**Background**

A maker of car lamps glues domed reflectors, about 150 mm across, on benches where people work alongside. It runs and repairs its machines itself, so a fault should cost a spare and a short stop. It needs a six-axis collaborative robot arm that carries a glue valve round the clamped reflector, and that can do other bench work later.

**Goals**

- Carry 7 kg at the tool flange, tool included. The daily load is the glue tool, about 1 kg.
- Reach 700 mm from the shoulder with the flange facing down.
- Move the flange at 2 m/s at that reach.
- Return to a taught point within ±0.1 mm.
- Lay the bead once round without a stop.
- Let a fitter change the valve's lean by at least 25°.
- If the supply fails, a standing arm holds its load and sinks no more than 35 mm.
- Any joint can be exchanged at the bench with hand tools.

**Constraints**

- 500 arms a year. This is a mid-priced product: cost matters, but repairs matter as much.
- At most 28 kg with the glue tool, so that two people can lift it.
- 48 V DC and a CAN pair from the operator's cabinet, through one 9 mm cable; about 350 W in use.
- IP54, 0 to 50 °C.
- ISO 10218-1 and ISO/TS 15066, for work without a fence.
- Bench: four M8 bolts on a 132 mm circle, and two 6 mm dowels on opposite sides, 66 and 70 mm from the centre.
- Tool face to ISO 9409-1-50-4-M6, with an 8-pole M8 socket giving 24 V, 1 A.
- The glue valve is a bought 6 bar needle valve, 25 mm square, held by two M4 screws 12 mm apart. It has one 6 mm glue hose and two 5 mm air hoses.

## Design

## What the shoulder has to hold

The links are 360 mm from J2 to J3, 303.5 mm from J3 to J4, 113.5 mm from J5's crossing to J6, and 107 mm on to the tool face. With the flange facing down and the arm level, J6 stands 360 + 303.5 + 113.5 = 777 mm from J2.

The worst lever is longer, because J4 can point the wrist's diagonal outward: 663.5 + √(113.5² + 107²) = 819 mm.

- Payload on J2: 7 × 9.81 × 0.819 = 56 N m.
- Arm on J2, from estimated link masses still to be weighed: 9.81 × (8.5 × 0.18 + 3.8 × 0.55 + 2.0 × 0.66 + 2.2 × 0.78 + 0.7 × 0.80) = 71 N m.
- Together 127 N m at rest, or about 79 N m with the 1 kg glue tool.

## Two joint sizes, six times the same cartridge

| Choice | Taken | Rejected | Why it loses |
|---|---|---|---|
| Joint sizes | large for J1 to J3, small for J4 to J6 | all large | about 2.4 kg more at each wrist joint adds 49 N m at J2: 176 N m, over the 140 N m it can give lastingly |
| Gear | strain wave, 101:1 | planetary | one arcminute of backlash at J2 moves the tool 0.24 mm |
| Forearm | brought back beside the upper arm | outboard of it | its axis would lie 151 + 145 = 296 mm from J1's plane, not 6 mm, and tilt J2's bearing with a longer lever |
| Link joints | spigot with radial screws | outside flange with axial screws | 7 mm heads all round make a 114 mm neck at least 128 mm |
| Brake | pin in a star wheel | spring-loaded friction brake | with the same linings its coil must lift 260 N; the pin's spring gives 1.2 N |
| Hoses | outside, under straps | through the joints | they would crowd the 14 and 10 mm cable bores, and a blocked glue hose would mean opening the joints |

Each joint is one coaxial cartridge of gear, bearing plate, motor carrier and hollow shaft. It slides into its housing from the output end. The operator stocks two sizes of spare.

## Torque, axis by axis

The flexspline is clamped to the housing and the circular spline drives the output, so 200 and 202 teeth give 101:1. At 51:1, J2's motor would need 127 / 51 = 2.5 N m before losses, above its 2.1 N m.

| Axis | Needed at rest | Lasting / peak |
|---|---|---|
| J1 | none on a level bench | 140 / 204 N m |
| J2 | 127 N m | 140 / 204 N m |
| J3 | about 57 N m | 140 / 204 N m |
| J4 | about 14 N m | 34 / 70 N m |
| J5 | about 8 N m | 34 / 70 N m |
| J6 | none with a centred load | 34 / 70 N m |

J2 keeps 204 − 127 = 77 N m to accelerate. The large motor gives 2.1 × 101 = 212 N m before losses, so the gear sets the limit. The small motor gives 0.5 × 101 = 50.5 N m before losses, taken as 34 N m lasting. At 3100 and 3800 rpm the outputs turn at 184 and 226°/s; they are rated at 180 and 220°/s.

J1's crossed-roller bearing takes the largest tilting moment, at least 127 N m at rest. That has to be checked against its maker's rating.

Even at 204 N m the tubes are lightly stressed. The upper arm's waist, 96 × 88 mm, has a section modulus of 25,500 mm³ and sees 8 MPa. The forearm's, 64 × 56 mm, has 10,650 mm³ and sees 19 MPa. Even tripled at a screw hole, that is 57 MPa, against the 95 MPa or so that 6061-T6 bears in fatigue. At a large port, sixteen M4 screws share a twist of 204 N m as 204 / 0.05 = 4.1 kN, or 255 N each; in bending the worst one sees twice that. The forearm's small ports have only eight, and there the worst sees 2 × 204 / (8 × 0.035) = 1.5 kN. Whether the port then slips has to be worked out; if so, it needs more screws.

## Stopping without power

A spring lifts a pin into a six-spoke star on the motor shaft. The star sits in a slip clutch, so a sudden stop doesn't shock the gear without limit. The large clutch slips at 260 N × 0.35 × 2 faces × 13.85 mm = 2.5 N m. That is 252 N m at the joint, above the gear's repeated peak of 204 N m, so it suits rare stops only and has to be checked with the gear's maker. Holding J2 takes 127 / 101 = 1.3 N m.

The price is free travel. With three spokes the next could be 120° away, which is 1.2° at the joint. With J2, J3 and J4 all at their worst, the flange would sink 17 + 9.5 + 3 = 30 mm before the pins caught. J2's clutch, which slips at 252 N m at the joint, could then give way further, at worst for the fall of all three joints: 17 × (127 + 57 + 14) / (252 − 127) = 27 mm if the gear had no friction. That would make 57 mm, 22 mm too far. So the star has six spokes, which halve both: 15 mm of travel and 13.5 mm of slip, about 29 mm in all.

At 180°/s one of six spokes passes every 3.3 ms, but the spring's 1 N or so takes √(2 × 0.003 × 0.0065 / 1) = 0.006 s to lift pin and core, about 6.5 g, by 3 mm. So when the supply fails, the drives first slow a moving arm, on the energy that its motors give back, and let the pins up below 30°/s, where a spoke passes every 20 ms at most often. Whether that energy lasts so long, and whether the pins then catch, has to be tested.

## Knowing where the flange is

A magnetic ring on the motor shaft serves the drive. A second ring turns with the cable tube, which is pressed into the output flange, and so reads behind the gear. At 19 bits one step is 0.0007°, or 0.01 mm at 819 mm. The read head rides on its own thin bearing, and a flexure stops it turning.

## Wires inside, glue outside

Two power wires and a CAN pair run from board to board through each cable tube. The tube has 0.75 mm of air all round inside the spinning shaft. The wires are tied at one end and clamped at the other, and the twist lies between.

The valve hangs from a slotted arc plate. Sliding the arc through its clamp gives about 30° more lean. The arc's centre lies 114 mm from the needle's tip, so each degree also moves the tip 2 mm and the points must be taught again.

## Pieces and processes at 500 arms a year

| Pieces | Material | Process, and what it asks |
|---|---|---|
| Housings, elbow | A356 | gravity die cast on a sand core, which forms the crossing rooms; seats bored afterwards |
| Lids | A380 | die cast; 2.5 mm wall, drafted bosses |
| Base, tool flange, wrist cap | 6061-T6 | turned from bar, drilled; slots and bolt pockets milled |
| Arm tubes | 6061-T6 | turned from tube, both spigots in one chucking |
| Output flanges | 7075-T6 | turned, drilled; a hard track for the seal |
| Bearing plates, motor carriers | 6061-T6 | turned; pilots align the cartridge |
| Shafts, cam flanges, brake pins | 42CrMo4 | turned; journals and pin guide ground |
| Retainers, brake stars, clutch discs | spring steel | laser cut |
| Encoder brackets | stainless 304 | laser cut, one bend |
| Glide rings | acetal | laser cut |
| Hanger plate, arc plate, valve holder | 6061-T6 | laser cut; hanger and holder tapped |
| Tool adapter, sliders | 6061-T6 | milled in two set-ups |

Milling a large housing from solid would start from a block of 129 × 118 × 139 mm, or 5.7 kg, for a thin shell.

Gear units, motors, bearings, encoders, solenoids, seals, the valve and its fittings are bought.

## Building it and opening it again

1. Build the cartridge. The wave generator follows the rest of the gear, from the toothed end.
2. Screw the cartridge into its housing; fit seal, output flange, brake, board and encoder.
3. Join the links on a cradle, where a straight driver reaches every port screw. Thread the wires from the open lids, and the last run from the flange.
4. Stretch a silicone band over each ring of screws, close the base from below, bolt the arm down, then fit lids and tool.

To exchange a joint, the fitter opens the lids, unplugs the wires, rolls back two bands and takes out their screws. The gear stays closed. For J1 the arm also comes off the bench, since its supply plug is reached from below.

## Verdict against the brief

| Target | Verdict |
|---|---|
| 7 kg at the flange | not shown yet: with the load's centre at the tool face J2 needs 127 N m at rest and gives 140, but the link masses are estimates; they have to be weighed, and the motor's heat at 50 °C worked out; bearing tilt and steady cycles at full stretch to be tested |
| 700 mm, flange down | met: 777 mm |
| 2 m/s at 700 mm | met by the drive: 180°/s gives 2.2 m/s; the speed that ISO/TS 15066 allows beside people has to be worked out |
| ±0.1 mm | to be tested; encoder step 0.01 mm |
| Bead in one pass | met for joint travel: the bead takes 294° of J6's 540°; the hoses' loop to be tested |
| Lean by 25° | met: about 30° |
| Sink under 35 mm | met by the sum: 15 mm of free travel at full load and stretch, plus up to 13.5 mm of slip, make about 29 mm; to be tested |
| Joint exchange with hand tools | to be tested |
| 28 kg | to be weighed; estimates run from 22.8 to 24.6 kg |
| 48 V, 350 W | voltage met, and one 9 mm cable drawn for supply and CAN; power to be tested |
| IP54, 0 to 50 °C | to be tested |
| Safety standards | not met while a brake can't be freed from outside and the travel limits aren't safety-rated; the rest to be tested; contact is sensed from motor current, without torque sensors |
| Bench, tool face, socket, valve | met: four M8 on 132 mm, dowels at 66 and 70 mm; four M6 on 50 mm, 63 mm pilot; 8-pole M8 socket, 24 V, 1 A; two M4 12 mm apart, hoses of 6, 5 and 5 mm |
| Mid price | not costed; bought and made pieces have to be priced at 500 arms a year |

Trade-offs, with what stays open:

- The large gear has its full life up to 87 N m. Glue work stays under that; steady 7 kg work at full stretch doesn't: at 127 N m the life falls to (87 / 127)³, about a third. The buyer has to be asked whether that is enough; if not, J2 needs a larger gear.
- There are no hard stops. The controller limits travel and keeps the links apart: J5's axis passes only 31.5 mm beside the upper arm's, so the wrist can't fold past it. A hand could be crushed there, so the controller stops the wrist 100 mm short of the upper arm. These limits must also be safety-rated, as ISO 10218-1 asks where no hard stop does the work; that makes the controller dearer. One board reads both encoders of a joint and one CAN pair carries them, so how they reach the controller as two separate channels has to be worked out.
- Freeing a brake by hand means taking off that joint's lid first. That is too slow when someone is trapped: each joint needs a guarded release that works from outside, without supply, while someone else holds the arm, which would otherwise drop. Each is one more opening to seal to IP54. A pusher onto the solenoid's core has to be worked out: on the small joints the core's axis lies only 2 mm outside the encoder's flexure, and on J6 the light ring covers it.
- The housings' walls are thin at their mouths: 2 mm on the large size and 1.5 mm on the small. Whether the bored seats stay round there has to be measured on first castings; if not, the necks must grow.
- The outside hoses need a loose loop and limit how far the wrist may wind; if they don't allow the bead's 294°, the loop must be longer.

## A trapped hand

The model that follows doesn't have two changes yet: its lids are closed, so that no brake can be freed from outside, and its travel limits aren't safety-rated. Both hold up release, since people work beside the arm.

design.py (build123d, millimetres) builds the pieces and their assembly, and ends with product, the parts list, where each made piece names the folder of its shop programs. Its other words: bodies: what moves as one, the first standing still; joins: how the copies of a body hold; joints: a tree, each at 0 in the pose drawn; stops: copies that meet at the end of a range; couples: gears, screws, belts and cables; followers: pushed along until they touch; springs: their two ends; cables: drawn only; order: each copy with the way it comes from, and how far; show: about six seconds of the product at work; stands: false if it is held, hung or bolted down; mounted: what a wall, door or bench holds; yearly: how many are made in a year; spec: the ratings, loads, sizes and flows of such a product; drives: what moves each axis; tools: tool points with their payload; tolerances: datums, sizes and fits that matter, by piece. Part 1 of 3:

FILE: design.py
"""Six-axis collaborative arm of the 7 kg class, with a glue valve on an arc bracket."""

import math
from functools import cache
from types import SimpleNamespace as Sizes

from build123d import *


# ---------------------------------------------------------------- axes and pose
SHOULDER_HEIGHT = 120
UPPER_ARM = 360
FOREARM = 303.5
ELBOW_BACK = 145  # from the upper arm's axis to the forearm's
ELBOW_PORT = 68  # from J3 to the forearm's shoulder
FLANGE_REACH = 107  # from J5 to the tool face
SWING, LEAN, DROOP = 32.5, 4, 19.5  # J1; upper arm forward of upright; forearm below level
PAYLOAD = 7  # kg
RATIO = 101  # 200 and 202 teeth, the circular spline drives

# ---------------------------------------------------------------- ports: a spigot in a bore, a dowel in a slot, and radial screws that draw the wall onto the spigot
SPIGOT = 10
PORT_DEPTH = 11
PORT_SCREW, SCREW_ROW = 4, 5.2
BAND_WIDTH, BAND_THICK, BAND_GRIP = 10, 1, 0.2
BAND_LAP = 1.8  # the band bridges the seam in a groove, between a shoulder of the port and one of the arm tube or the output flange
DOWEL_D, DOWEL_PILOT, DOWEL_LENGTH, DOWEL_DEPTH = 3, 2.8, 6, 4
KEY_SLOT, KEY_SLOT_DEPTH = 3.1, 7.2
FIT, PORT_FIT, CARRIER_FIT, BRIM_FIT = 0.08, 0.05, 0.04, 0.02  # play of a pilot in its H7 bore: tool, port, motor carrier, gear
LEAD = 0.5  # lead-in chamfer

# ---------------------------------------------------------------- skin of a joint
RIM, FLANGE_LIP = 5.2, 0.7
GLIDE, GLIDE_PLAY = 2, 0.4  # the glide ring floats between the output flange's lip and the housing's rim, and shields the lip seal behind it
ZERO_NOTCH, ZERO_NOTCH_DEPTH = 3, 0.6
TAPER = 2
SEAM_SLANT = 13
FACET_SLANT = 42
GASKET, GASKET_SEATED = 3, 2  # closed-cell foam, self-adhesive
LID_WALL, LID_FLOOR, LID_BOSS, LID_SOCKET = 2.5, 3, 10.6, 1.5
LID_ANGLES = (60, 120, 240, 300)

# ---------------------------------------------------------------- inside a joint; z runs from the port that the output sits in toward the lid
SPLINE_SEAT, FLANGE_TOP, GEAR_SCREW_SEAT, CAM_FACE = 5, 8.5, -3, 5.6
FLANGE_RECESS, TUBE_START, TUBE_PRESS, TUBE_FLAT, GEAR_SCREW_PLAY = -8, -7, 0.04, 0.3, 0.6
SEAL_WIDTH, SEAL_SECTION, BEARING_WIDTH = 4, 8, 7
BRIM_PILOT, CARRIER_PILOT, REAR_WALL = 1.2, 2.5, 10.5
# the rear bearing is clamped in the carrier and clipped on the shaft, and takes the wave generator's thrust both ways; the front one floats on a wave spring
REAR_LIP, LIP_REACH, RETAINER, RETAINER_NIP, RETAINER_RIM, RETAINER_ANGLES = 1.5, 1.8, 1.5, 0.15, 4.5, (45, 135, 225, 315)
CLIP, CLIP_GROOVE = 1.2, 1.3  # DIN 471
WAVE_GAP, WAVE_FREE, WAVE_WIDTH, PRELOAD_WAVES = 2, 3.6, 2, 3
WAVE_BITE = 0.2  # a wave spring is drawn so far into each face that it presses on
KEEPERS, SET_ANGLES, CAM_ANGLES, FLAT_DEPTH = 4, (0, 90), (45, 135, 225, 315), 0.5
CARRIER_DOWEL, CLOCK_HOLE, CLOCK_DEPTH = 12, 3.3, 5.5
STATOR_KEY_ANGLE, STATOR_KEY, GRUB = 180, 1.9, 5
LEAD_SLOT = 9  # the motor's leads leave by a window and climb a groove in the carrier's outside, behind a wall and far from the brake star
POST_ANGLES = (30, 150, 270)
PILLAR_FLATS, PILLAR_STUD, PILLAR_THREAD = 5, 6, 7.5
# slip clutch on the shaft's tail; heights over the carrier's back
CLUTCH_AT, DISC, LINING, STAR, CLUTCH_SPRING, CLUTCH_FREE, NUT = 1, 1.5, 1, 2, 4, 6.8, 4
CLUTCH_TURNS, CLUTCH_WAVES = 4, 3.5
STAR_AT = CLUTCH_AT + DISC + LINING
NUT_AT = STAR_AT + STAR + LINING + DISC + CLUTCH_SPRING
TAIL_PITCH, TAIL_FLAT, TAIL_PLAY, STAR_SPOKES = 1, 1, 0.2, 6
RING_AT, RING_HEIGHT, RING_STEP, SHAFT_END = 16.5, 5, 1.5, 22.5
BOARD_AT, BOARD, POST = 25, 1.6, 20
BRACKET_AT, BRACKET = BOARD_AT + BOARD + POST, 2
ENCODER_TOP = BRACKET_AT + BRACKET
FLEXURE, FLEXURE_BEAM, FLEXURE_FRAME = 0.3, 0.8, 2.5
TONGUE = Sizes(angle=210, width=7, head=10, chin=7, top=9, tie_at=4.2, tie=2.5)  # the bus wires are tied to it
# output encoder: a magnetic ring on the cable tube, read from a carrier that rides on the tube's thin bearing; depths under the bracket's top
ENCODER_HEIGHT, THIN_SECTION, THIN_WIDTH, THIN_PLAY = 5, 6, 4, 0.02  # the bearing's outer ring slips into its seat, and retaining compound holds it
SENSOR, SENSOR_GAP, SENSOR_BOARD, SENSOR_ANGLE, SENSOR_SCREWS, SENSOR_ARC = (6, 9, 3), 0.5, 1, 270, 36, 100
MAGNET_AT, MAGNET = ENCODER_HEIGHT + SENSOR[2] + SENSOR_GAP, 2
HUB_PLAY, HUB_WALL, HUB_SCREW, HUB_SCREW_ROW = 0.03, 2.2, 2.5, 7
TUBE_END, GROMMET_WALL, GROMMET_LENGTH, CAN_PAIR = ENCODER_TOP + 2.5, 1, 6, 1.7
# J1 to J3: a bridge over the star leads the transistors' heat to the carrier
BRIDGE = Sizes(inner=19.5, step=32, outer=45, wide=21, narrow=15.5, gap=11, arch_r=37.5, arch=8, seat=14, top=22, screws=[(40, -11), (40, 11)], pad=(11.5, 37))
# pin brake, drawn released: the spring stands in the pin and lifts it into the star; the solenoid's rod only pushes it down
BRAKE_ANGLE, BRAKE_TRAVEL = 90, 3
PIN_FOOT, PIN_GUIDE, PIN_PLAY, PIN_HEAD_D, PIN_HEAD, PIN_BORE, PIN_BITE = -8.8, 6, 0.04, 8, (0.3, 2.7), 4, 1.8
GUIDE_DEPTH, GUIDE_VENT = 9, 1.5
SPRING_SEAT, SPRING_OUTER, SPRING_WIRE, SPRING_COILS, SPRING_FITTED, SPRING_FREE = -9.5, 3.5, 0.3, 14, 10.5, 18.5  # 1.2 N released, 0.8 N set
SOLENOID_SIDES, SOLENOID_BODY, SOLENOID_LEGS, SOLENOID_EAR = (13, 15), (12, 38), [(3.5, -9.7), (3.5, 9.7)], 16
CORE_D, CORE_SEAT, CORE_TOP, CORE_ROD, CORE_COLLAR = 6, 24, 40, 2.5, 4.5
BOARD_NOTCH, SOLENOID_NOTCH = 16, 24.6

LARGE = Sizes(  # J1 to J3
    radius=59, neck=57, out=81, port=70, top=102, seam=50, slant=SEAM_SLANT, crown=13, flat=27, blend=3, room=53.5,
    port_bore=100, port_screws=16, port_screw=12, dowel_angle=0, band=106,
    gear_d=110, gear_circle=102, screw=4, housing_screws=12, housing_screw=40, keeper=30,
    spline_d=85, spline_circle=77, gear_screw=25, cam_d=61.2, race_bore=68, race_split=89, race_pitch=85, roller=4,
    cam_flange=38, cam_thread=3, cam_screw=12, set_screw=6,
    spline_top=15, race_top=35, brim_top=37.5, plate_top=40.5, shoulder=48, ring_top=61, front=31.5, back=94.5,
    carrier_d=92, stator_d=85, shrink=0.09, gap_d=52, stack_from=52, stack=23, winding=6.5,
    journal=25, bearing_d=37, clip_groove=23.9, nose=24, tail=22, shaft_bore=17.5, tube=16, board_hole=21, lead_r=43, lead_window=8, riser=46.5,
    preload=45, preload_strip=0.5,  # N
    lining=33, nut=27, clutch=260, clutch_strip=0.6, spoke=(7, 2.5),  # N at a friction of 0.35; the nut is set with a torque gauge until the star slips at 2.5 N m
    pillar_r=42, lid_pillar=70, pin_r=38.5, encoder_d=34, magnet_d=39, bits=19, arm=8.5, arm_slot=(26, 35.5, 3.5), wire=2.2, tab=6.3, tabs=7,
    plugs=dict(motor=(33.5, 0), port=(34, -27), port_can=(41.5, -16), tube=(-39, -3.5), tube_can=(-26.5, -18), brake=(-12, 27.9), encoder=(-12, -27), thermistor=(35, 12)))
SMALL = Sizes(  # J4 and J5
    radius=42.5, neck=41.5, out=61.5, port=52, top=77.5, seam=35, slant=SEAM_SLANT, crown=10, flat=17, blend=2, room=37.5,
    port_bore=70, port_screws=8, port_screw=12, dowel_angle=12, band=77,
    gear_d=80, gear_circle=74, screw=3, housing_screws=12, housing_screw=35, keeper=25,
    spline_d=60, spline_circle=54, gear_screw=20, cam_d=41.6, race_bore=47, race_split=64, race_pitch=60, roller=3,
    cam_flange=29, cam_thread=2, cam_screw=8, set_screw=5,
    spline_top=11.5, race_top=27, brim_top=29, plate_top=32, shoulder=40, ring_top=51, front=23.5, back=73,
    carrier_d=66, stator_d=52, shrink=0.07, gap_d=34, stack_from=40.5, stack=16, winding=5,
    journal=20, bearing_d=32, clip_groove=19, nose=19, tail=18, shaft_bore=13.5, tube=12, board_hole=15, lead_r=29, lead_window=5.5, riser=30.7,
    preload=40, preload_strip=0.4,  # N
    lining=27, nut=24, clutch=75, clutch_strip=0.35, spoke=(5, 2),  # N; the star slips at 0.6 N m
    pillar_r=26, lid_pillar=52, pin_r=24.5, encoder_d=26, magnet_d=29, bits=18, arm=7, arm_slot=(18.2, 20.8, 2.4), wire=1.7, tab=4.8, tabs=6,
    plugs=dict(motor=(18, 0), port=(24, -14.2), port_can=(14.5, -14.5), tube=(-28.9, -1), tube_can=(-23.5, -15.5), brake=(-10, 14), encoder=(-12, -14), thermistor=(14.5, 14),
               light=(-19, 5), button=(-19, -5)))
WRIST = Sizes(**{**vars(SMALL), "out": 68, "top": 93, "seam": 44, "slant": 0, "crown": 5, "lid_pillar": 70})  # J6

# ---------------------------------------------------------------- base, links, wrist cap, tool flange
BASE_D, BASE_DISC, BASE_EDGE = 158, 29, 2
BASE_HEIGHT = SHOULDER_HEIGHT - LARGE.out
FOOT_CIRCLE, FOOT_HOLE, FOOT_SEAT, FOOT_POCKET, FOOT_CORNER = 132, 9, 13, 32, 8.5  # for four M8 bolts
FOOT_PIN, FOOT_PIN_DEPTH, PIN_HOLE_AT, PIN_SLOT_AT, PIN_SLOT = 6, 8, (66, 0), (-70, 0), 9  # for the bench's two dowels, H7; it fits one way only
BASE_ROOM, BASE_WEB, WEB_HOLE = 96, 23, 32  # inlet plug and earth hang under the web, and are reached from below
COVER_RECESS, COVER_SEAT, COVER, COVER_CIRCLE, COVER_SCREWS, COVER_THREAD, COVER_RING = 120, 5, 2, 112, 6, 6.8, 100
GLAND_HEIGHT, GLAND_FACE, GLAND_SEAT, GLAND_THREAD = 15, 77.5, 23, 10  # at the back
EARTH_STUD, INLET_AT, INLET_EARS, INLET_EAR = (-32, 4), (0, 30), 15, 3
UPPER_TUBE = Sizes(port=LARGE, length=UPPER_ARM - 2 * LARGE.port, end=LARGE.neck, waist=48, bore=88, strap_at=99, strap=20, hoses_at=57)
FORE_TUBE = Sizes(port=SMALL, length=FOREARM - ELBOW_PORT - SMALL.port, end=SMALL.neck, waist=32, bore=56, strap_at=85, strap=20, hoses_at=0)
STRAP_THICK = 1.5
ELBOW_DROP, ELBOW_WALL, ELBOW_COLLAR, ELBOW_RUN_OUTS = ELBOW_BACK - LARGE.out, 4.5, 12, (6, 2.5)
CAP_RECESS, CAP_FLOOR, BUTTON_D, BUTTON_HOLE, BUTTON_BODY, LED_RING = 64, 2.5, 42, 16.2, 9, 1.5
LED_LEAD, LED_HOLE = (-24, 8), 6.2  # the LED ring's plug passes through it
LIGHT_DEPTH, LIGHT_LIP, LIGHT_SEAT, LIGHT_OVERHANG, PRY_GAP = 9.5, 2, 1, 2.5, 0.8
CORD, GROOVE_DEPTH, GROOVE_WIDTH = 2, 1.75, 2.7  # the light ring's two O-rings, greased and squeezed by an eighth
COVER_GROOVE_DEPTH = 1.55
# ISO 9409-1-50-4-M6
FLANGE_LENGTH = FLANGE_REACH - WRIST.out
ISO_CIRCLE, ISO_PILOT, ISO_PILOT_LENGTH, ISO_RECESS, ISO_RECESS_DEPTH, ISO_DOWEL, ISO_THREAD = 50, 63, 6.5, 31.5, 6, 6, 8
FLANGE_ROOM, FLANGE_FLOOR = 66, -26
FITTING_ROW, FITTING_FACE, SOCKET_ANGLE, TEACH_ANGLES = -19, 39.5, 90, (45, 135)  # at the back
TOOL_BOARD_D, TOOL_POST_R, TOOL_POST, TOOL_POST_ANGLES = 48, 19.5, 5, (0, 180, 270)
TOOL_PLUG_R, BUS_PLUG, BUS_PLUG_PITCH = 15, (0.6, 1.2), 2
SERVICE_LOOP = Sizes(r=26, z=-14.2, bend=5.2, leaves=250, fan=15)  # 90 of lead lie round the tool board, to plug it in with the flange held off

# ---------------------------------------------------------------- glue tool, from the middle of the tool face
TOOL_PLATE = 8
ADAPTER = Sizes(left=-33, right=48, front=-42, back=34, spigot=4, corner=4)  # a key passes behind arc and slider to the front screws
HANGER_OUTLINE = [(-33, -8), (48, -8), (48, -16), (28, -49), (28, -87), (-33, -87)]
HANGER_SCREWS = (-26, 32)
ARC_CENTRE, ARC_R, ARC_FROM, ARC_TO, ARC_WIDTH, ARC_SLOT = (22, -344), 280, -39, 9.5, 40, 14
HANGER_AT, SPARE_AT, HOLDER_AT = -6, 0.1, 5.4  # degrees along the arc; the hanger has a third hole for the slider
SLIDER_PITCH, SLIDER_WIDTH, SLIDER_FLANGE, SLIDER_BOSS, SLIDER_BOSS_D = 20, 20, 4.5, 7, ARC_SLOT - 0.8
NEEDLE_TIP, VALVE_TILT, VALVE_SIDE, VALVE_CYLINDER = (17, -230), 10, 25, 30
NEEDLE, NOZZLE, VALVE_TOP, CYLINDER_TOP = 27, 55, 113, 159  # along the valve from the tip
VALVE_SCREWS, VALVE_SCREW_SEAT, GLUE_INLET, AIR_INLETS = [(-6, 86), (6, 86)], 3, 76, (124, 146)
WINDOW_AT, WINDOW, WINDOW_DEPTH, VALVE_ROD, PACKING_NUT = 101, 14, 18, 3, (8, 4)  # a leaking packing shows here
HOLDER_STRIP, HOLDER_HEAD = (-15, 11, 70), (-13, 18, 152, 184)
CLIP_HOLES, CLIP_HOLE = [(-7, 178.5), (5, 178.5)], 3.3  # for a hose clip

# ---------------------------------------------------------------- what it works on
TABLE_PLATE, TABLE_PLATE_AT = (780, 360, 2), (10, -490)
FIXTURE_AT, REFLECTOR_D, REFLECTOR_RIM, REFLECTOR_RISE = (35, -620), 148, 82, 38

COARSE = {2: 0.4, 3: 0.5, 4: 0.7, 5: 0.8, 6: 1.0}
CLEARANCE = {2: 2.4, 3: 3.4, 4: 4.5, 5: 5.5, 6: 6.6}
HEAD = {2: 3.8, 3: 5.5, 4: 7, 5: 8.5, 6: 10, 8: 13}
KEY = {2: 1.5, 3: 2.5, 4: 3, 5: 4, 6: 5, 8: 6}
COUNTERBORE = {3: 6.2, 4: 7.6}
SUNK_HEAD = 2.24  # ISO 10642, times the thread
UP, DOWN = (Align.CENTER, Align.CENTER, Align.MIN), (Align.CENTER, Align.CENTER, Align.MAX)


# ================================================================ helpers
def tan(degrees):
    return math.tan(math.radians(degrees))


def polar(radius, degrees):
    return radius * math.cos(math.radians(degrees)), radius * math.sin(math.radians(degrees))


def spaced(count, start=0):
    return [start + 360 * k / count for k in range(count)]


def around(radius, angles, z, down=False):
    """Places on a circle, their z axis up or down."""
    return [Pos(*polar(radius, a), z) * Rot(180 * down, 0, 0) for a in angles]


def radial(radius, angles, z):
    """Places on a circle, their z axis pointing outward."""
    return [Rot(0, 0, a) * Pos(radius, 0, z) * Rot(0, 90, 0) for a in angles]


def half_section(*corners):
    """The half section of a turned piece, from corners (r, z) or (r, z, chamfer)."""
    points, corners = [], list(dict.fromkeys(corners))
    for k, corner in enumerate(corners):
        here = Vector(*corner[:2])
        if not any(corner[2:]):
            points.append(here)
        else:
            points += [here + (Vector(*corners[j % len(corners)][:2]) - here).normalized() * corner[2] for j in (k - 1, k + 1)]
    with BuildSketch(Plane.XZ) as half:
        with BuildLine():
            Polyline(*points, close=True)
        make_face()
    return half.sketch


def ring_section(bore, outside, bottom, top):
    return half_section((bore / 2, bottom), (outside / 2, bottom), (outside / 2, top), (bore / 2, top))


def drilled(places, d, depth, above=0):
    with Locations(*[p * Pos(0, 0, above) for p in places]):
        Cylinder(d / 2, depth + above, align=DOWN, mode=Mode.SUBTRACT)


def tapped(places, d, depth, above=0):
    """Blind tapped holes, drilled three pitches deeper."""
    drilled(places, d, depth, above)
    drilled(places, d - COARSE[d], depth + 3 * COARSE[d])


def countersunk(places, d, depth):
    """For ISO 10642 heads that lie 0.1 under the face."""
    hole, mouth = CLEARANCE[d] / 2, SUNK_HEAD * d / 2 + 0.3
    cutter = revolve(half_section((0, 0.2), (mouth, 0.2), (hole, hole - mouth + 0.2), (hole, -depth), (0, -depth)), Axis.Z, mode=Mode.PRIVATE)
    with Locations(*places):
        add(cutter, mode=Mode.SUBTRACT)


def plain_ring(bore, outside, bottom, top):
    with BuildPart() as part:
        revolve(ring_section(bore, outside, bottom, top), Axis.Z)
    return part.part


# ================================================================ ports and spigots; z = 0 is the port's face, z points out of it
def band_seat(s):
    return s.neck - BAND_THICK


def port_angles(s):
    return spaced(s.port_screws, 180 / s.port_screws)


def port_frame(s):
    return Pos(s.port, 0, s.out) * Rot(0, 90, 0)


def port_cut(s):
    """The bore and the band's seat."""
    bore = s.port_bore / 2
    return [half_section((0, 0), (bore + LEAD, 0), (bore, -LEAD), (bore, -PORT_DEPTH), (0, -PORT_DEPTH)),
            ring_section(2 * band_seat(s), 2 * s.neck + 8, -BAND_WIDTH, 0)]


def key_slot_place(s):
    return Rot(0, 0, s.dowel_angle) * Pos((s.port_bore / 2 + band_seat(s)) / 2, 0)


def port_wall(s):
    return band_seat(s) - s.port_bore / 2


def port_holes(s, at=Location()):
    """The screws' holes, and the open slot that clocks the spigot's dowel and leaves the shoulder to stop it."""
    countersunk([at * p for p in radial(band_seat(s), port_angles(s), -SCREW_ROW)], PORT_SCREW, port_wall(s) + 0.5)
    with Locations(at * key_slot_place(s)):
        Box(port_wall(s) + 1, KEY_SLOT, KEY_SLOT_DEPTH, align=DOWN, mode=Mode.SUBTRACT)


def side_port(s, at):
    for section in port_cut(s):
        revolve(section.moved(at), Axis(at), mode=Mode.SUBTRACT)
    port_holes(s, at)


def spigot_r(s):
    return (s.port_bore - PORT_FIT) / 2


def port_thread(s):
    return s.port_screw - port_wall(s) + 1.5


def spigot_holes(s, at=Location(), through=None):
    *screws, dowel = [at * p for p in radial(s.port_bore / 2, [*port_angles(s), s.dowel_angle], -SCREW_ROW)]
    if through:
        drilled(screws, PORT_SCREW, through, above=0.2)
        drilled([dowel], DOWEL_PILOT, through)
    else:
        tapped(screws, PORT_SCREW, port_thread(s), above=0.2)
    drilled([dowel], DOWEL_D, DOWEL_DEPTH, above=0.2)


# ================================================================ housings and lids
def skin_r(s, z):
    """The radius of the tapered part of the skin."""
    return s.radius - 0.5 - (z - s.out - s.radius / 2) * tan(TAPER)


def skin_section(s, bottom=RIM):
    """Half the barrel that housing and lid are cut from."""
    knee, top = s.out + s.radius / 2, s.out + s.top
    with BuildSketch(Plane.XZ) as half:
        with BuildLine():
            ThreePointArc((s.neck, bottom), (s.radius, s.out - s.radius / 6), (skin_r(s, knee), knee))
            Polyline((skin_r(s, knee), knee), (skin_r(s, top), top), (0, top), (0, bottom), (s.neck, bottom))
        make_face()
    return half.sketch


def seam_plane(s, lift=0):
    return Plane(origin=(0, 0, s.out + s.seam + lift), x_dir=(1, 0, tan(s.slant)), z_dir=(-tan(s.slant), 0, 1))


def housing_screw_angles(s):
    return spaced(s.housing_screws, 180 / s.housing_screws)


def housing_thread(s):
    return s.housing_screw - (s.shoulder - s.spline_top - 1) + 1


def clock_place(s, z, down=False):
    """Of the dowel that clocks the cartridge in its housing, midway between two screws."""
    return around(s.gear_circle / 2, [180 - 360 / s.housing_screws], z, down)


def zero_notch_place(s):
    """With the band rolled back, a gauge across this notch and the port's slot sets the joint's zero."""
    return around(s.neck + ZERO_NOTCH / 2 - ZERO_NOTCH_DEPTH, [180 + s.dowel_angle], RIM, down=True)


def housing_body(s, stock=0):
    """The barrel with its side port, solid; with stock on the rim and the port's face."""
    with BuildPart() as part:
        revolve(skin_section(s, RIM - stock), Axis.Z)
        with BuildSketch(Plane.YZ):
            with Locations((0, s.out)):
                Circle(s.neck)
        extrude(amount=s.port + stock)
        fillet(part.edges(Select.NEW), s.blend)
    return part.part


def housing_room(s, stock=0, past=1):
    """The hollow, round the ring that the cartridge is screwed to; the gear's room is H7 and centres the output bearing."""
    gear, pilot, top = s.gear_d / 2 - stock, s.carrier_d / 2 - stock, s.out + s.top
    with BuildPart() as part:
        with Locations(port_frame(s) * Pos(0, 0, -PORT_DEPTH)):
            Cylinder(s.port_bore / 2, s.port - PORT_DEPTH, align=DOWN)
            Cylinder(s.port_bore / 2 - stock, PORT_DEPTH + past, align=UP)
        revolve(half_section((0, s.shoulder - stock), (gear + stock, s.shoulder - stock), (gear + stock, s.shoulder), (s.radius - 0.5, s.shoulder),
                             (s.radius - 0.5, s.ring_top), (0, s.ring_top)), Axis.Z, mode=Mode.SUBTRACT)
        revolve(half_section((0, RIM - past), (gear, RIM - past), (gear, s.shoulder - stock, stock), (pilot, s.shoulder - stock), (pilot, s.ring_top),
                             (s.room, s.ring_top, 2), (s.room, top), (0, top)), Axis.Z)
    return part.part


def housing(s):
    with BuildPart() as part:
        add(housing_body(s))
        split(bisect_by=seam_plane(s), keep=Keep.BOTTOM)
        add(housing_room(s), mode=Mode.SUBTRACT)
        for bore, z in ((s.gear_d / 2, RIM), (s.carrier_d / 2, s.shoulder)):
            revolve(half_section((bore - 1, z), (bore + LEAD, z), (bore - 1, z + 1 + LEAD)), Axis.Z, mode=Mode.SUBTRACT)
        side_port(s, port_frame(s))
        tapped(around(s.gear_circle / 2, housing_screw_angles(s), s.shoulder, down=True), s.screw, housing_thread(s))
        drilled(clock_place(s, s.shoulder, down=True), CLOCK_HOLE, CLOCK_DEPTH)
        drilled(zero_notch_place(s), ZERO_NOTCH, ZERO_NOTCH)
    return part.part


def make_large_housing(): return housing(LARGE)
def make_small_housing(): return housing(SMALL)
def make_wrist_housing(): return housing(WRIST)


def lid_seat(s):
    return s.back + s.lid_pillar


def lid_body(s, wall=0):
    """The lid's outside, or with a wall the room in it, reaching down past the seam."""
    low, top = s.out + s.radius / 3, s.out + s.top - wall
    with BuildPart() as part:
        revolve(half_section((0, low), (skin_r(s, low) - wall, low), (skin_r(s, top) - wall, top), (0, top)), Axis.Z)
        fillet(part.edges().sort_by(Axis.Z)[-1], s.crown - wall)
        for side in (1, -1):
            facet = Plane(origin=(0, side * s.flat, s.out + s.top), z_dir=(0, side * tan(FACET_SLANT), 1))
            split(bisect_by=facet.offset(-wall), keep=Keep.BOTTOM)
    return part.part


def lid_room(s):
    """The room in a lid, less the screw bosses with their sockets for the pillars."""
    with BuildPart() as part:
        add(lid_body(s, LID_WALL))
        fillet([e for f in part.faces().filter_by(GeomType.PLANE) if abs(f.normal_at().Y) > 0.3 for e in f.edges()], 1)
        with Locations(*around(s.pillar_r, LID_ANGLES, lid_seat(s) - LID_SOCKET)):
            Cone(LID_BOSS / 2, LID_BOSS / 2 + 30 * tan(3), 30, align=UP, mode=Mode.SUBTRACT)
        fillet(part.edges(Select.NEW), 1)
        with Locations(*around(s.pillar_r, LID_ANGLES, lid_seat(s) - LID_SOCKET)):
            Cone(3.15, 3.05, LID_SOCKET, align=UP)
    return part.part


def lid_wells(s):
    """The wells that the screws' heads lie in, with their holes."""
    with BuildPart() as part:
        with Locations(*around(s.pillar_r, LID_ANGLES, lid_seat(s) + LID_FLOOR)):
            Cone(3, 3 + 20 * tan(2.5), 20, align=UP)
            Cone(1.7, 1.85, LID_FLOOR, align=DOWN)
    return part.part


def lid(s):
    with BuildPart() as part:
        add(lid_body(s))
        split(bisect_by=seam_plane(s, GASKET_SEATED), keep=Keep.TOP)
        add(lid_room(s), mode=Mode.SUBTRACT)
        add(lid_wells(s), mode=Mode.SUBTRACT)
    return part.part


def make_large_lid(): return lid(LARGE)
def make_small_lid(): return lid(SMALL)


def gasket_rims(s):
    """Outer and inner edge of the seam: centre x, half length, half width."""
    stretch, outer = 1 / math.cos(math.radians(s.slant)), skin_r(s, s.out + s.seam) - 0.2
    return [(-outer * tan(s.slant) * tan(TAPER), outer * stretch, outer), (0, s.room * stretch, s.room)]


def gasket(s):
    with BuildPart() as part:
        with BuildSketch():
            for (x, length, width), mode in zip(gasket_rims(s), (Mode.ADD, Mode.SUBTRACT)):
                with Locations((x, 0)):
                    Ellipse(length, width, mode=mode)
        extrude(amount=GASKET)
    return part.part


def make_large_gasket(): return gasket(LARGE)
def make_small_gasket(): return gasket(SMALL)
def make_cap_gasket(): return gasket(WRIST)


def seal_track(s):
    """The diameter of the output flange that the housing's lip seal runs on."""
    return s.gear_d - SEAL_SECTION


def glide_ring(s):
    return plain_ring(seal_track(s) + 2 * GLIDE_PLAY, 2 * s.neck - GLIDE_PLAY, 0, GLIDE)


def make_large_glide_ring(): return glide_ring(LARGE)
def make_small_glide_ring(): return glide_ring(SMALL)


CAP_TOP, CAP_RECESS_FLOOR = WRIST.out + WRIST.top, lid_seat(WRIST) + CAP_FLOOR


def wrist_cap_section():
    s, low = WRIST, WRIST.out + WRIST.seam + GASKET_SEATED
    half = half_section((s.room, low), (skin_r(s, low), low), (skin_r(s, CAP_TOP), CAP_TOP), (CAP_RECESS / 2, CAP_TOP, LEAD), (CAP_RECESS / 2, CAP_RECESS_FLOOR),
                        (BUTTON_HOLE / 2, CAP_RECESS_FLOOR), (BUTTON_HOLE / 2, lid_seat(s) - LID_SOCKET), (s.room, lid_seat(s) - LID_SOCKET, 2)).face()
    return half.fillet_2d(s.crown, [half.vertices().group_by(Axis.Z)[-1].sort_by(Axis.X)[-1]])


def make_wrist_cap():
    with BuildPart() as part:
        revolve(wrist_cap_section(), Axis.Z)
        drilled(around(WRIST.pillar_r, LID_ANGLES, lid_seat(WRIST)), COUNTERBORE[3], LID_SOCKET)
        drilled(around(WRIST.pillar_r, LID_ANGLES, CAP_RECESS_FLOOR), CLEARANCE[3], CAP_FLOOR + LID_SOCKET)
        drilled([Pos(*LED_LEAD, CAP_RECESS_FLOOR)], LED_HOLE, CAP_FLOOR + LID_SOCKET)
    return part.part


GROOVE_ROW = CAP_TOP - LIGHT_DEPTH / 2
GROOVE_ENDS, GROOVE_ROOTS = (GROOVE_ROW - GROOVE_WIDTH / 2, GROOVE_ROW + GROOVE_WIDTH / 2), (BUTTON_D + 2 * GROOVE_DEPTH, CAP_RECESS - 2 * GROOVE_DEPTH)


def light_ring_section():
    """It covers the cap's screws; two O-rings seal and hold it, and two blades in the gap under its lip lift it out."""
    outer, inner, seat, lip = CAP_RECESS / 2 - 0.1, BUTTON_D / 2 + 0.15, CAP_RECESS / 2 + LIGHT_SEAT, CAP_RECESS / 2 + LIGHT_OVERHANG
    low, top = CAP_TOP - LIGHT_DEPTH, CAP_TOP + LIGHT_LIP
    groove = lambda r, root: [(r, GROOVE_ENDS[0]), (root / 2, GROOVE_ENDS[0]), (root / 2, GROOVE_ENDS[1]), (r, GROOVE_ENDS[1])]
    return half_section((inner, top), *groove(inner, GROOVE_ROOTS[0])[::-1], (inner, low, LEAD), (outer, low, LEAD), *groove(outer, GROOVE_ROOTS[1]),
                        (outer, CAP_TOP), (seat, CAP_TOP), (seat, CAP_TOP + PRY_GAP), (lip, CAP_TOP + PRY_GAP), (lip, top, 0.3))


def make_light_ring():
    with BuildPart() as part:
        revolve(light_ring_section(), Axis.Z)
    return part.part


# ================================================================ base and links
FOOT_ANGLES = spaced(4, 45)
GLAND_FRAME = radial(GLAND_FACE, [90], GLAND_HEIGHT)[0]
UNDER_WEB = Pos(0, 0, BASE_WEB) * Rot(0, 180, 0)
EARTH_FRAME, INLET_FRAME = Pos(*EARTH_STUD) * UNDER_WEB, Pos(*INLET_AT) * UNDER_WEB
INLET_SCREWS = [INLET_FRAME * Pos(side * INLET_EARS, 0) for side in (-1, 1)]
COVER_PLACES = around(COVER_CIRCLE / 2, spaced(COVER_SCREWS), COVER_SEAT, down=True)
WEB_THICK = BASE_HEIGHT - PORT_DEPTH - BASE_WEB


def base_section():
    s, web_top = LARGE, BASE_WEB + WEB_THICK
    return half_section((COVER_RECESS / 2, 0, LEAD), (BASE_D / 2, 0, LEAD), (BASE_D / 2, BASE_DISC, BASE_EDGE), (band_seat(s), BASE_DISC), (band_seat(s), BASE_HEIGHT),
                        (s.port_bore / 2, BASE_HEIGHT, LEAD), (s.port_bore / 2, web_top), (WEB_HOLE / 2, web_top, LEAD), (WEB_HOLE / 2, BASE_WEB, LEAD),
                        (BASE_ROOM / 2, BASE_WEB), (BASE_ROOM / 2, COVER_SEAT), (COVER_RECESS / 2, COVER_SEAT))


def make_base():
    with BuildPart() as part:
        revolve(base_section(), Axis.Z)
        revolve(ring_section(COVER_RING + CORD - GROOVE_WIDTH, COVER_RING + CORD + GROOVE_WIDTH, COVER_SEAT, COVER_SEAT + COVER_GROOVE_DEPTH), Axis.Z, mode=Mode.SUBTRACT)
        with BuildSketch(Plane.XY.offset(FOOT_SEAT)):
            with PolarLocations(FOOT_CIRCLE / 2 - FOOT_CORNER + 20, 4, FOOT_ANGLES[0]):
                RectangleRounded(40, FOOT_POCKET, FOOT_CORNER)
        extrude(amount=BASE_DISC - FOOT_SEAT, mode=Mode.SUBTRACT)
        drilled(around(FOOT_CIRCLE / 2, FOOT_ANGLES, FOOT_SEAT), FOOT_HOLE, FOOT_SEAT)
        with BuildSketch():
            with Locations(PIN_HOLE_AT):
                Circle(FOOT_PIN / 2)
            with Locations(PIN_SLOT_AT):
                SlotOverall(PIN_SLOT, FOOT_PIN)
        extrude(amount=FOOT_PIN_DEPTH, mode=Mode.SUBTRACT)
        port_holes(LARGE, Pos(0, 0, BASE_HEIGHT))
        drilled([GLAND_FRAME], GLAND_SEAT, 0, above=5)
        drilled([GLAND_FRAME], 16, GLAND_THREAD)  # M16 x 1.5
        drilled([GLAND_FRAME], 14.5, GLAND_FACE - BASE_ROOM / 2 + 2)
        drilled([EARTH_FRAME], 4, WEB_THICK)
        drilled(INLET_SCREWS, 3, WEB_THICK)
        tapped(COVER_PLACES, 3, COVER_THREAD)
    return part.part


def make_base_cover():
    with BuildPart() as part:
        Cylinder(COVER_RECESS / 2 - 0.3, COVER, align=UP)
        drilled(around(COVER_CIRCLE / 2, spaced(COVER_SCREWS), COVER), CLEARANCE[3], COVER)
    return part.part


def tube_ends(t):
    """The frames of an arm tube's two spigots."""
    return [Location(), Pos(0, 0, t.length) * (Rot(180, 0, 0) if t is UPPER_TUBE else Rot(0, 180, 0))]


def tube_section(t):
    bore, spigot, land = t.bore / 2, spigot_r(t.port), band_seat(t.port)
    end = [(t.end, BAND_LAP), (land, BAND_LAP), (land, 0), (spigot, 0), (spigot, LEAD - SPIGOT), (spigot - LEAD, -SPIGOT), (bore, -SPIGOT)]
    with BuildSketch(Plane.XZ) as half:
        with BuildLine():
            ThreePointArc((t.end, BAND_LAP), (t.waist, t.length / 2), (t.end, t.length - BAND_LAP))
            Polyline(*[(r, t.length - z) for r, z in end], *end[::-1])
        make_face()
    return half.sketch


def arm_tube(t):
    with BuildPart() as part:
        revolve(tube_section(t), Axis.Z)
        for end in tube_ends(t):
            spigot_holes(t.port, end, through=(t.port.port_bore - t.bore) / 2 + 0.5)
    return part.part


def make_upper_arm(): return arm_tube(UPPER_TUBE)
def make_forearm(): return arm_tube(FORE_TUBE)


ELBOW_FRAME = Pos(ELBOW_PORT, 0, -ELBOW_DROP) * Rot(0, 90, 0)


def elbow_body(wall=0):
    """The bend between the two bands, lofted through circles that close in from the large neck to the small one."""
    z0, x1, large, small = -BAND_WIDTH, ELBOW_PORT - BAND_WIDTH, LARGE.neck, SMALL.neck
    circles = []
    for angle in range(0, 91, 15):
        across, down = polar(1, angle)
        outer = Vector(x1 - (x1 + large) * across, 0, z0 - (z0 + ELBOW_DROP + small) * down)
        inner = Vector(x1 - (x1 - large) * across, 0, z0 - (z0 + ELBOW_DROP - small) * down)
        plane = Plane(origin=(outer + inner) / 2, x_dir=inner - outer, z_dir=(inner - outer).cross(Vector(0, 1, 0)))
        circles.append(Face(Wire.make_circle((inner - outer).length / 2 - wall, plane)))
    with BuildPart() as part:
        loft(circles)
    return part.part


def elbow_blank(stock=0):
    """The hollow bend with a collar at each port."""
    with BuildPart() as part:
        add(elbow_body())
        add(elbow_body(ELBOW_WALL), mode=Mode.SUBTRACT)
        for s, at, run_out in zip((LARGE, SMALL), (Location(), ELBOW_FRAME), ELBOW_RUN_OUTS):
            bore, wall = s.port_bore / 2 - stock, s.neck - ELBOW_WALL / 2
            collar = half_section((bore, stock), (s.neck, stock), (s.neck, -BAND_WIDTH), (wall, -BAND_WIDTH), (wall - 1, -ELBOW_COLLAR - run_out), (bore + stock, -ELBOW_COLLAR),
                                  (bore, -ELBOW_COLLAR))
            revolve(collar.moved(at), Axis(at))
    return part.part


def make_elbow():
    with BuildPart() as part:
        add(elbow_blank())
        side_port(LARGE, Location())
        side_port(SMALL, ELBOW_FRAME)
    return part.part


ISO_ANGLES, ISO_DOWEL_ANGLE = spaced(4, 45), 90
SOCKET_FRAME, TEACH_FRAMES = radial(FITTING_FACE, [SOCKET_ANGLE], FITTING_ROW)[0], radial(FITTING_FACE, TEACH_ANGLES, FITTING_ROW)


def tool_flange_section():
    s, face, pilot = SMALL, -FLANGE_LENGTH, ISO_PILOT_LENGTH - FLANGE_LENGTH
    return half_section((0, FLANGE_FLOOR), (0, face + ISO_RECESS_DEPTH), (ISO_RECESS / 2, face + ISO_RECESS_DEPTH), (ISO_RECESS / 2, face, LEAD), (ISO_PILOT / 2, face, LEAD),
                        (ISO_PILOT / 2, pilot), (s.neck, pilot, 1.5), (s.neck, -BAND_WIDTH), (band_seat(s), -BAND_WIDTH), (band_seat(s), 0),
                        (s.port_bore / 2, 0, LEAD), (s.port_bore / 2, -PORT_DEPTH), (FLANGE_ROOM / 2, -PORT_DEPTH), (FLANGE_ROOM / 2, FLANGE_FLOOR, 0.8))


def make_tool_flange():
    with BuildPart() as part:
        revolve(tool_flange_section(), Axis.Z)
        port_holes(SMALL)
        tapped(around(ISO_CIRCLE / 2, ISO_ANGLES, -FLANGE_LENGTH, down=True), 6, ISO_THREAD)
        drilled(around(ISO_CIRCLE / 2, [ISO_DOWEL_ANGLE], -FLANGE_LENGTH, down=True), ISO_DOWEL, ISO_THREAD)
        tapped(around(TOOL_POST_R, TOOL_POST_ANGLES, FLANGE_FLOOR), 3, PILLAR_THREAD)
        for frame, thread in [(SOCKET_FRAME, 10)] + [(f, 12) for f in TEACH_FRAMES]:  # M10 x 0.75 and M12 x 0.75
            drilled([frame * Pos(0, 0, 3)], thread + 4, 3)
            drilled([frame], thread, FITTING_FACE - FLANGE_ROOM / 2 + 1)
    return part.part


# ================================================================ the cartridge's made pieces
def gear_screw_angles(s):
    return spaced(s.port_screws)


def keeper_angles(s):
    return spaced(KEEPERS)


def output_flange_section(s):
    """Its collar closes the port's dowel slot and carries the band; its lip is the wall of the band's groove."""
    tube, seal, track, recess, lip = s.tube / 2, (s.nose + SEAL_SECTION) / 2, seal_track(s) / 2, s.spline_circle / 2 - 6, BAND_LAP + FLANGE_LIP
    return half_section((tube - 1, FLANGE_RECESS, LEAD), (recess, FLANGE_RECESS), (recess, -SPIGOT), (spigot_r(s), -SPIGOT, LEAD), (spigot_r(s), 0),
                        (band_seat(s), 0), (band_seat(s), BAND_LAP), (s.neck, BAND_LAP), (s.neck, lip), (track, lip),
                        (track, FLANGE_TOP, 2 * LEAD), (s.spline_d / 2, FLANGE_TOP, LEAD), (s.spline_d / 2, SPLINE_SEAT), (seal, SPLINE_SEAT, LEAD), (seal, SPLINE_SEAT - SEAL_WIDTH),
                        (tube, SPLINE_SEAT - SEAL_WIDTH, 0.3), (tube, TUBE_START), (tube - 1, TUBE_START))


def output_flange(s):
    with BuildPart() as part:
        revolve(output_flange_section(s), Axis.Z)
        heads = around(s.spline_circle / 2, gear_screw_angles(s), -SPIGOT, down=True)
        drilled(heads, COUNTERBORE[s.screw], SPIGOT + GEAR_SCREW_SEAT)
        drilled(heads, s.screw + GEAR_SCREW_PLAY, SPIGOT + SPLINE_SEAT)
        spigot_holes(s)
    return part.part


def make_large_output_flange(): return output_flange(LARGE)
def make_small_output_flange(): return output_flange(SMALL)


def clamp_holes(s, top, depth, keepers=True):
    drilled(around(s.gear_circle / 2, housing_screw_angles(s), top), CLEARANCE[s.screw], depth)
    if keepers:
        drilled(around(s.gear_circle / 2, keeper_angles(s), top), CLEARANCE[3], depth)


def stator_seat(s):
    """A shrink fit that centres and cools the stator; a screw in its keyway holds the torque at any heat."""
    return s.stator_d - s.shrink


def bearing_plate_section(s, stock=0):
    """Its pilot in the flexspline's brim centres the shaft on the gear; its rim stands clear of the housing."""
    hub, rim, seal, seat = s.bearing_d / 2 + 3, s.gear_d / 2 - 0.15, (s.journal + SEAL_SECTION) / 2, s.bearing_d / 2
    brim, carrier, nose = (s.carrier_d - BRIM_FIT) / 2 + stock, (stator_seat(s) - CARRIER_FIT) / 2, s.front - SEAL_WIDTH - 2
    return half_section((s.journal / 2 + 1, nose), (hub, nose, 1), (hub, s.brim_top - BRIM_PILOT), (brim, s.brim_top - BRIM_PILOT, 0.3), (brim, s.brim_top), (rim, s.brim_top),
                        (rim, s.plate_top, 0.3), (carrier, s.plate_top), (carrier, s.plate_top + CARRIER_PILOT, LEAD), (seat, s.plate_top + CARRIER_PILOT, LEAD), (seat, s.front),
                        (seal, s.front, 0.3), (seal, nose + 1), (s.journal / 2 + 1, nose + 1))


def bearing_plate(s):
    with BuildPart() as part:
        revolve(bearing_plate_section(s), Axis.Z)
        clamp_holes(s, s.plate_top, s.plate_top - s.brim_top)
    return part.part


def make_large_bearing_plate(): return bearing_plate(LARGE)
def make_small_bearing_plate(): return bearing_plate(SMALL)


def brake_frame(s):
    return Rot(0, 0, BRAKE_ANGLE) * Pos(s.pin_r, 0, s.back)


def solenoid_feet(s):
    return [brake_frame(s) * Pos(*leg) for leg in SOLENOID_LEGS]


def lead_window_z(s):
    """Midway between the stator's stack and the carrier's rear wall."""
    return (s.stack_from + s.stack + s.back - REAR_WALL) / 2


def lead_groove(s):
    """Its outline, and its depth from the carrier's back."""
    with BuildSketch() as groove:
        with Locations((s.lead_r + 10, 0)):
            SlotOverall(20, LEAD_SLOT)
    return groove.sketch, s.back - lead_window_z(s) + s.lead_window / 2 + 0.5


def rear_bearing(s):
    """The heights of its two faces."""
    low = s.back - REAR_WALL + REAR_LIP
    return low, low + BEARING_WIDTH


def retainer_screws(s, z):
    return around(s.bearing_d / 2 + RETAINER_RIM - 2, RETAINER_ANGLES, z)


def stator_key_place(s):
    return radial(s.stator_d / 2 - STATOR_KEY + GRUB, [STATOR_KEY_ANGLE], s.stack_from + s.stack / 2)


def carrier_wall(s):
    return (s.carrier_d - s.stator_d) / 2 - 0.3


def through_wall(s, angle, z):
    """The place and the depth of a hole through the carrier's wall."""
    return radial(s.stator_d / 2 + carrier_wall(s), [angle], z), carrier_wall(s) + 2


def bridge_feet(s):
    return [Pos(*p, s.back) for p in BRIDGE.screws if s is LARGE]


def motor_carrier_section(s):
    bore, flange, body, seat, rear = stator_seat(s) / 2, s.gear_d / 2 - 0.15, s.carrier_d / 2 - 0.3, s.bearing_d / 2, s.back - REAR_WALL
    (low, high), stop, recess = rear_bearing(s), s.stack_from + s.stack, seat + RETAINER_RIM + 0.2
    return half_section((bore, s.plate_top, LEAD), (flange, s.plate_top), (flange, s.shoulder, LEAD), (body, s.shoulder), (body, s.back, LEAD),
                        (recess, s.back), (recess, high - RETAINER_NIP), (seat, high - RETAINER_NIP, 0.3), (seat, low), (seat - LIP_REACH, low), (seat - LIP_REACH, rear),
                        (bore - 1, rear), (bore - 1, stop), (bore, stop))


def motor_carrier(s):
    with BuildPart() as part:
        revolve(motor_carrier_section(s), Axis.Z)
        clamp_holes(s, s.shoulder, s.shoulder - s.plate_top, keepers=False)
        drilled(around(s.gear_circle / 2, keeper_angles(s), s.shoulder), 3, s.shoulder - s.plate_top)
        drilled(clock_place(s, s.shoulder), DOWEL_D, s.shoulder - s.plate_top)
        tapped(around(s.pillar_r, LID_ANGLES + POST_ANGLES, s.back) + bridge_feet(s), 3, PILLAR_THREAD)
        tapped(solenoid_feet(s), 2, 5)
        tapped(retainer_screws(s, rear_bearing(s)[1] - RETAINER_NIP), 2, 5.5)
        drilled([brake_frame(s)], PIN_GUIDE, GUIDE_DEPTH)
        drilled([brake_frame(s)], PIN_GUIDE - 0.2, -SPRING_SEAT)
        drilled([brake_frame(s)], GUIDE_VENT, REAR_WALL + 1)
        for d, (place, depth) in ((3, through_wall(s, STATOR_KEY_ANGLE, s.stack_from + s.stack / 2)), (s.lead_window, through_wall(s, 0, lead_window_z(s)))):
            drilled(place, d, depth, above=0.2)
        outline, depth = lead_groove(s)
        extrude(outline.moved(Pos(0, 0, s.back)), -depth, mode=Mode.SUBTRACT)
    return part.part


def make_large_motor_carrier(): return motor_carrier(LARGE)
def make_small_motor_carrier(): return motor_carrier(SMALL)


def bearing_retainer(s):
    """It bears on the outer ring, which stands proud of its seat; its screws lie in open slots."""
    with BuildPart() as part:
        with BuildSketch():
            Circle(s.bearing_d / 2 + RETAINER_RIM)
            Circle(s.bearing_d / 2 - LIP_REACH, mode=Mode.SUBTRACT)
            with PolarLocations(s.bearing_d / 2 + RETAINER_RIM, len(RETAINER_ANGLES), RETAINER_ANGLES[0]):
                SlotCenterToCenter(4, CLEARANCE[2], mode=Mode.SUBTRACT)
        extrude(amount=RETAINER)
    return part.part


def make_large_bearing_retainer(): return bearing_retainer(LARGE)
def make_small_bearing_retainer(): return bearing_retainer(SMALL)


SHAFT_START, JOURNAL_OVER, NOSE_UNDER = 1.8, 0.005, 0.01  # the journals are k5, the nose is g6


def nose_end(s):
    return s.front - SEAL_WIDTH - 3


def set_screw_row(s):
    return (s.spline_top + nose_end(s)) / 2


def tail_flats(s):
    return s.tail - 2 * TAIL_FLAT


def front_shoulder(s):
    return s.front + WAVE_GAP + BEARING_WIDTH


def motor_shaft_section(s, stock=0):
    """The cable tube passes its bore with 0.75 all round."""
    bore, nose, journal, tail, seat = s.shaft_bore / 2, s.nose / 2 - NOSE_UNDER + stock, s.journal / 2 + JOURNAL_OVER + stock, s.tail / 2, s.journal / 2 + 1.48
    collar, end, ring, (low, high), groove = s.stack_from - 1, s.back + SHAFT_END, (s.tail - RING_STEP) / 2 - 0.01, rear_bearing(s), s.clip_groove / 2
    return half_section((bore, SHAFT_START), (nose, SHAFT_START, LEAD), (nose, nose_end(s)), (journal, nose_end(s), 0.2), (journal, front_shoulder(s)), (seat, front_shoulder(s)),
                        (seat, collar - 3), (seat + 1.5, collar - 3), (seat + 1.5, collar), (seat, collar), (seat, low, 0.3), (journal, low),
                        (journal, high), (groove, high), (groove, high + CLIP_GROOVE), (journal, high + CLIP_GROOVE),
                        (journal, s.back + CLUTCH_AT, 0.3), (tail, s.back + CLUTCH_AT), (tail, s.back + RING_AT, 0.3), (ring, s.back + RING_AT), (ring, end, 0.3), (bore, end))


def motor_shaft(s):
    """The tail has a fine thread for the clutch's nut, and two flats that key its discs and the encoder ring."""
    with BuildPart() as part:
        revolve(motor_shaft_section(s), Axis.Z)
        with Locations(*radial(s.nose / 2 - FLAT_DEPTH, SET_ANGLES, set_screw_row(s))):
            Box(s.screw + 1, 20, 5, align=UP, mode=Mode.SUBTRACT)
        with Locations(*radial(tail_flats(s) / 2, (0, 180), s.back + (CLUTCH_AT + SHAFT_END) / 2)):
            Box(SHAFT_END - CLUTCH_AT, 20, 5, align=UP, mode=Mode.SUBTRACT)
    return part.part


def make_large_motor_shaft(): return motor_shaft(LARGE)
def make_small_motor_shaft(): return motor_shaft(SMALL)


def cam_screw_places(s, z, down=False):
    return around((s.nose + s.cam_flange) / 4, CAM_ANGLES, z, down)


def cam_flange_section(s):
    bore, outer = s.nose / 2, s.cam_flange / 2
    return half_section((bore, s.spline_top, 0.3), (outer, s.spline_top, 0.3), (outer, nose_end(s), 0.3), (bore, nose_end(s)))

def cam_flange(s):
    """It is set on the shaft before the gear is fitted, so that the wave generator can go in last, from the toothed end."""
    with BuildPart() as part:
        revolve(cam_flange_section(s), Axis.Z)
        drilled(radial(s.cam_flange / 2, SET_ANGLES, set_screw_row(s)), s.screw, (s.cam_flange - s.nose) / 2 + 0.5, above=0.2)
        drilled(cam_screw_places(s, nose_end(s)), s.cam_thread, nose_end(s) - s.spline_top)
    return part.part


def make_large_cam_flange(): return cam_flange(LARGE)
def make_small_cam_flange(): return cam_flange(SMALL)


TUBE_SEAT_END, TUBE_FLAT_LENGTH = SPLINE_SEAT - SEAL_WIDTH, 3


def tube_flat_place(s):
    return radial(s.tube / 2 - TUBE_FLAT, [0], s.back + ENCODER_TOP - HUB_SCREW_ROW)[0]


def cable_tube(s):
    """Pressed into the output flange, it stands free in the shaft; its end is the k5 seat of the encoder's bearing, and its flat clocks the magnetic ring."""
    bore, r, seat, end = s.tube / 2 - 1, s.tube / 2 + JOURNAL_OVER, (s.tube + TUBE_PRESS) / 2, s.back + TUBE_END
    with BuildPart() as part:
        revolve(half_section((bore, TUBE_START), (seat, TUBE_START), (seat, TUBE_SEAT_END), (r, TUBE_SEAT_END), (r, end, 0.3), (bore, end)), Axis.Z)
        with Locations(tube_flat_place(s)):
            Box(TUBE_FLAT_LENGTH, s.tube, 2, align=UP, mode=Mode.SUBTRACT)
    return part.part


def make_large_cable_tube(): return cable_tube(LARGE)
def make_small_cable_tube(): return cable_tube(SMALL)


def brake_star(s):
    """Six tapered spokes keep the free travel short, and spring under the pin's blow; the pin is drawn midway between two."""
    hub, tip, (root, end) = s.lining / 2, s.pin_r - PIN_HEAD_D / 2 + PIN_BITE, s.spoke
    with BuildPart() as part:
        with BuildSketch() as star:
            Circle(hub)
            with PolarLocations(0, STAR_SPOKES, BRAKE_ANGLE + 180 / STAR_SPOKES):
                Polygon((hub - 1, -root / 2), (tip, -end / 2), (tip, end / 2), (hub - 1, root / 2), align=None)
            fillet(star.vertices().filter_by(lambda v: math.hypot(v.X, v.Y) < hub + 0.1 and abs(v.Y) > 0.1), 3)
            Circle((s.tail + TAIL_PLAY) / 2, mode=Mode.SUBTRACT)
        extrude(amount=STAR)
    return part.part


def make_large_brake_star(): return brake_star(LARGE)
def make_small_brake_star(): return brake_star(SMALL)


def clutch_disc(s):
    with BuildPart() as part:
        with BuildSketch(mode=Mode.PRIVATE) as hole:
            Circle((s.tail + TAIL_PLAY) / 2)
            Rectangle(tail_flats(s) + TAIL_PLAY, s.lining, mode=Mode.INTERSECT)
        with BuildSketch():
            Circle(s.lining / 2)
            add(hole.sketch, mode=Mode.SUBTRACT)
        extrude(amount=DISC)
    return part.part


def make_large_clutch_disc(): return clutch_disc(LARGE)
def make_small_clutch_disc(): return clutch_disc(SMALL)


def brake_pin_section(stock=0):
    """The head's upper edge is left sharp, so that a spoke can't knock it back."""
    guide, head, bore, ceiling = (PIN_GUIDE - PIN_PLAY) / 2 + stock, PIN_HEAD_D / 2, PIN_BORE / 2, SPRING_SEAT + SPRING_FITTED
    return half_section((0, ceiling), (bore, ceiling), (bore, PIN_FOOT), (guide, PIN_FOOT, 0.3), (guide, PIN_HEAD[0]), (head, PIN_HEAD[0]), (head, PIN_HEAD[1]), (0, PIN_HEAD[1]))


def make_brake_pin():
    with BuildPart() as part:
        revolve(brake_pin_section(), Axis.Z)
    return part.part


def make_brake_spring():
    return plain_ring(SPRING_OUTER - 2 * SPRING_WIRE, SPRING_OUTER, 0, SPRING_FITTED)


def bridge_outline():
    b = BRIDGE
    with BuildSketch() as outline:
        Polygon((b.inner, -b.wide), (b.outer, -b.narrow), (b.outer, b.narrow), (b.inner, b.wide), align=None)
        Circle(b.outer, mode=Mode.INTERSECT)
        with Locations((b.step + b.outer / 2 + 1, 0)):
            SlotOverall(b.outer, b.gap, mode=Mode.SUBTRACT)
    return outline.sketch


def make_heat_bridge():
    b = BRIDGE
    with BuildPart() as part:
        extrude(bridge_outline(), b.top)
        Cylinder(b.arch_r, b.arch, align=UP, mode=Mode.SUBTRACT)
        with Locations((b.step + b.outer / 2, 0, b.seat)):
            Box(b.outer, 2 * b.wide, b.top, align=UP, mode=Mode.SUBTRACT)
        drilled([Pos(*p, b.seat) for p in b.screws], CLEARANCE[3], b.seat)
    return part.part


def flexure_holes(s):
    """The two screws in the bracket, and the two in the encoder."""
    return [polar(s.encoder_d / 2 + 3.7, a) for a in (0, 180)], [polar(s.encoder_d / 2 - 2, a) for a in (90, 270)]


def sensor_screws(s, z):
    return around(s.encoder_d / 2 - 2, [SENSOR_ANGLE - SENSOR_SCREWS, SENSOR_ANGLE + SENSOR_SCREWS], z, down=True)


def encoder_carrier_section(s):
    seat, outer, lip = (s.tube + THIN_SECTION + THIN_PLAY) / 2, s.encoder_d / 2, THIN_WIDTH - ENCODER_HEIGHT
    return half_section((seat, -ENCODER_HEIGHT, 0.3), (outer, -ENCODER_HEIGHT, 0.3), (outer, 0, 0.3), (seat - 1, 0), (seat - 1, lip), (seat, lip))


def encoder_carrier(s):
    """Its bearing keeps the read head's gap, whatever the tube does; the flexure only stops it turning."""
    with BuildPart() as part:
        revolve(encoder_carrier_section(s), Axis.Z)
        drilled([Pos(*p) for p in flexure_holes(s)[1]] + sensor_screws(s, -ENCODER_HEIGHT), 2, ENCODER_HEIGHT)
    return part.part


def make_large_encoder_carrier(): return encoder_carrier(LARGE)
def make_small_encoder_carrier(): return encoder_carrier(SMALL)


def flexure_r(s):
    return s.encoder_d / 2 + 9.5


def tongue_frame(s):
    """Where the tongue's bend begins; its inner radius is one thickness."""
    return Rot(0, 0, TONGUE.angle) * Pos(flexure_r(s) + 0.5, 0)


def bracket_outline(s):
    """The bracket's flat part, up to the tongue's bend."""
    ring, (slot_from, slot_to, slot), reach = s.encoder_d / 2 + 6.5, s.arm_slot, tongue_frame(s).position.length
    with BuildSketch() as spider:
        Circle(ring)
        with PolarLocations(s.pillar_r / 2, 3, POST_ANGLES[0]):
            SlotCenterToCenter(s.pillar_r, s.arm)
        with PolarLocations(reach / 2, 1, TONGUE.angle):
            Rectangle(reach, TONGUE.width)
        fillet(spider.vertices().filter_by(lambda v: math.hypot(v.X, v.Y) < ring + 0.1 and abs(v.Y) > 0.1), 2)
        Circle(s.encoder_d / 2 + 1, mode=Mode.SUBTRACT)
        with PolarLocations((slot_from + slot_to) / 2, 3, POST_ANGLES[0]):
            SlotCenterToCenter(slot_to - slot_from, slot, mode=Mode.SUBTRACT)
        with PolarLocations(s.pillar_r, 3, POST_ANGLES[0]):
            Circle(CLEARANCE[3] / 2, mode=Mode.SUBTRACT)
    return spider.sketch
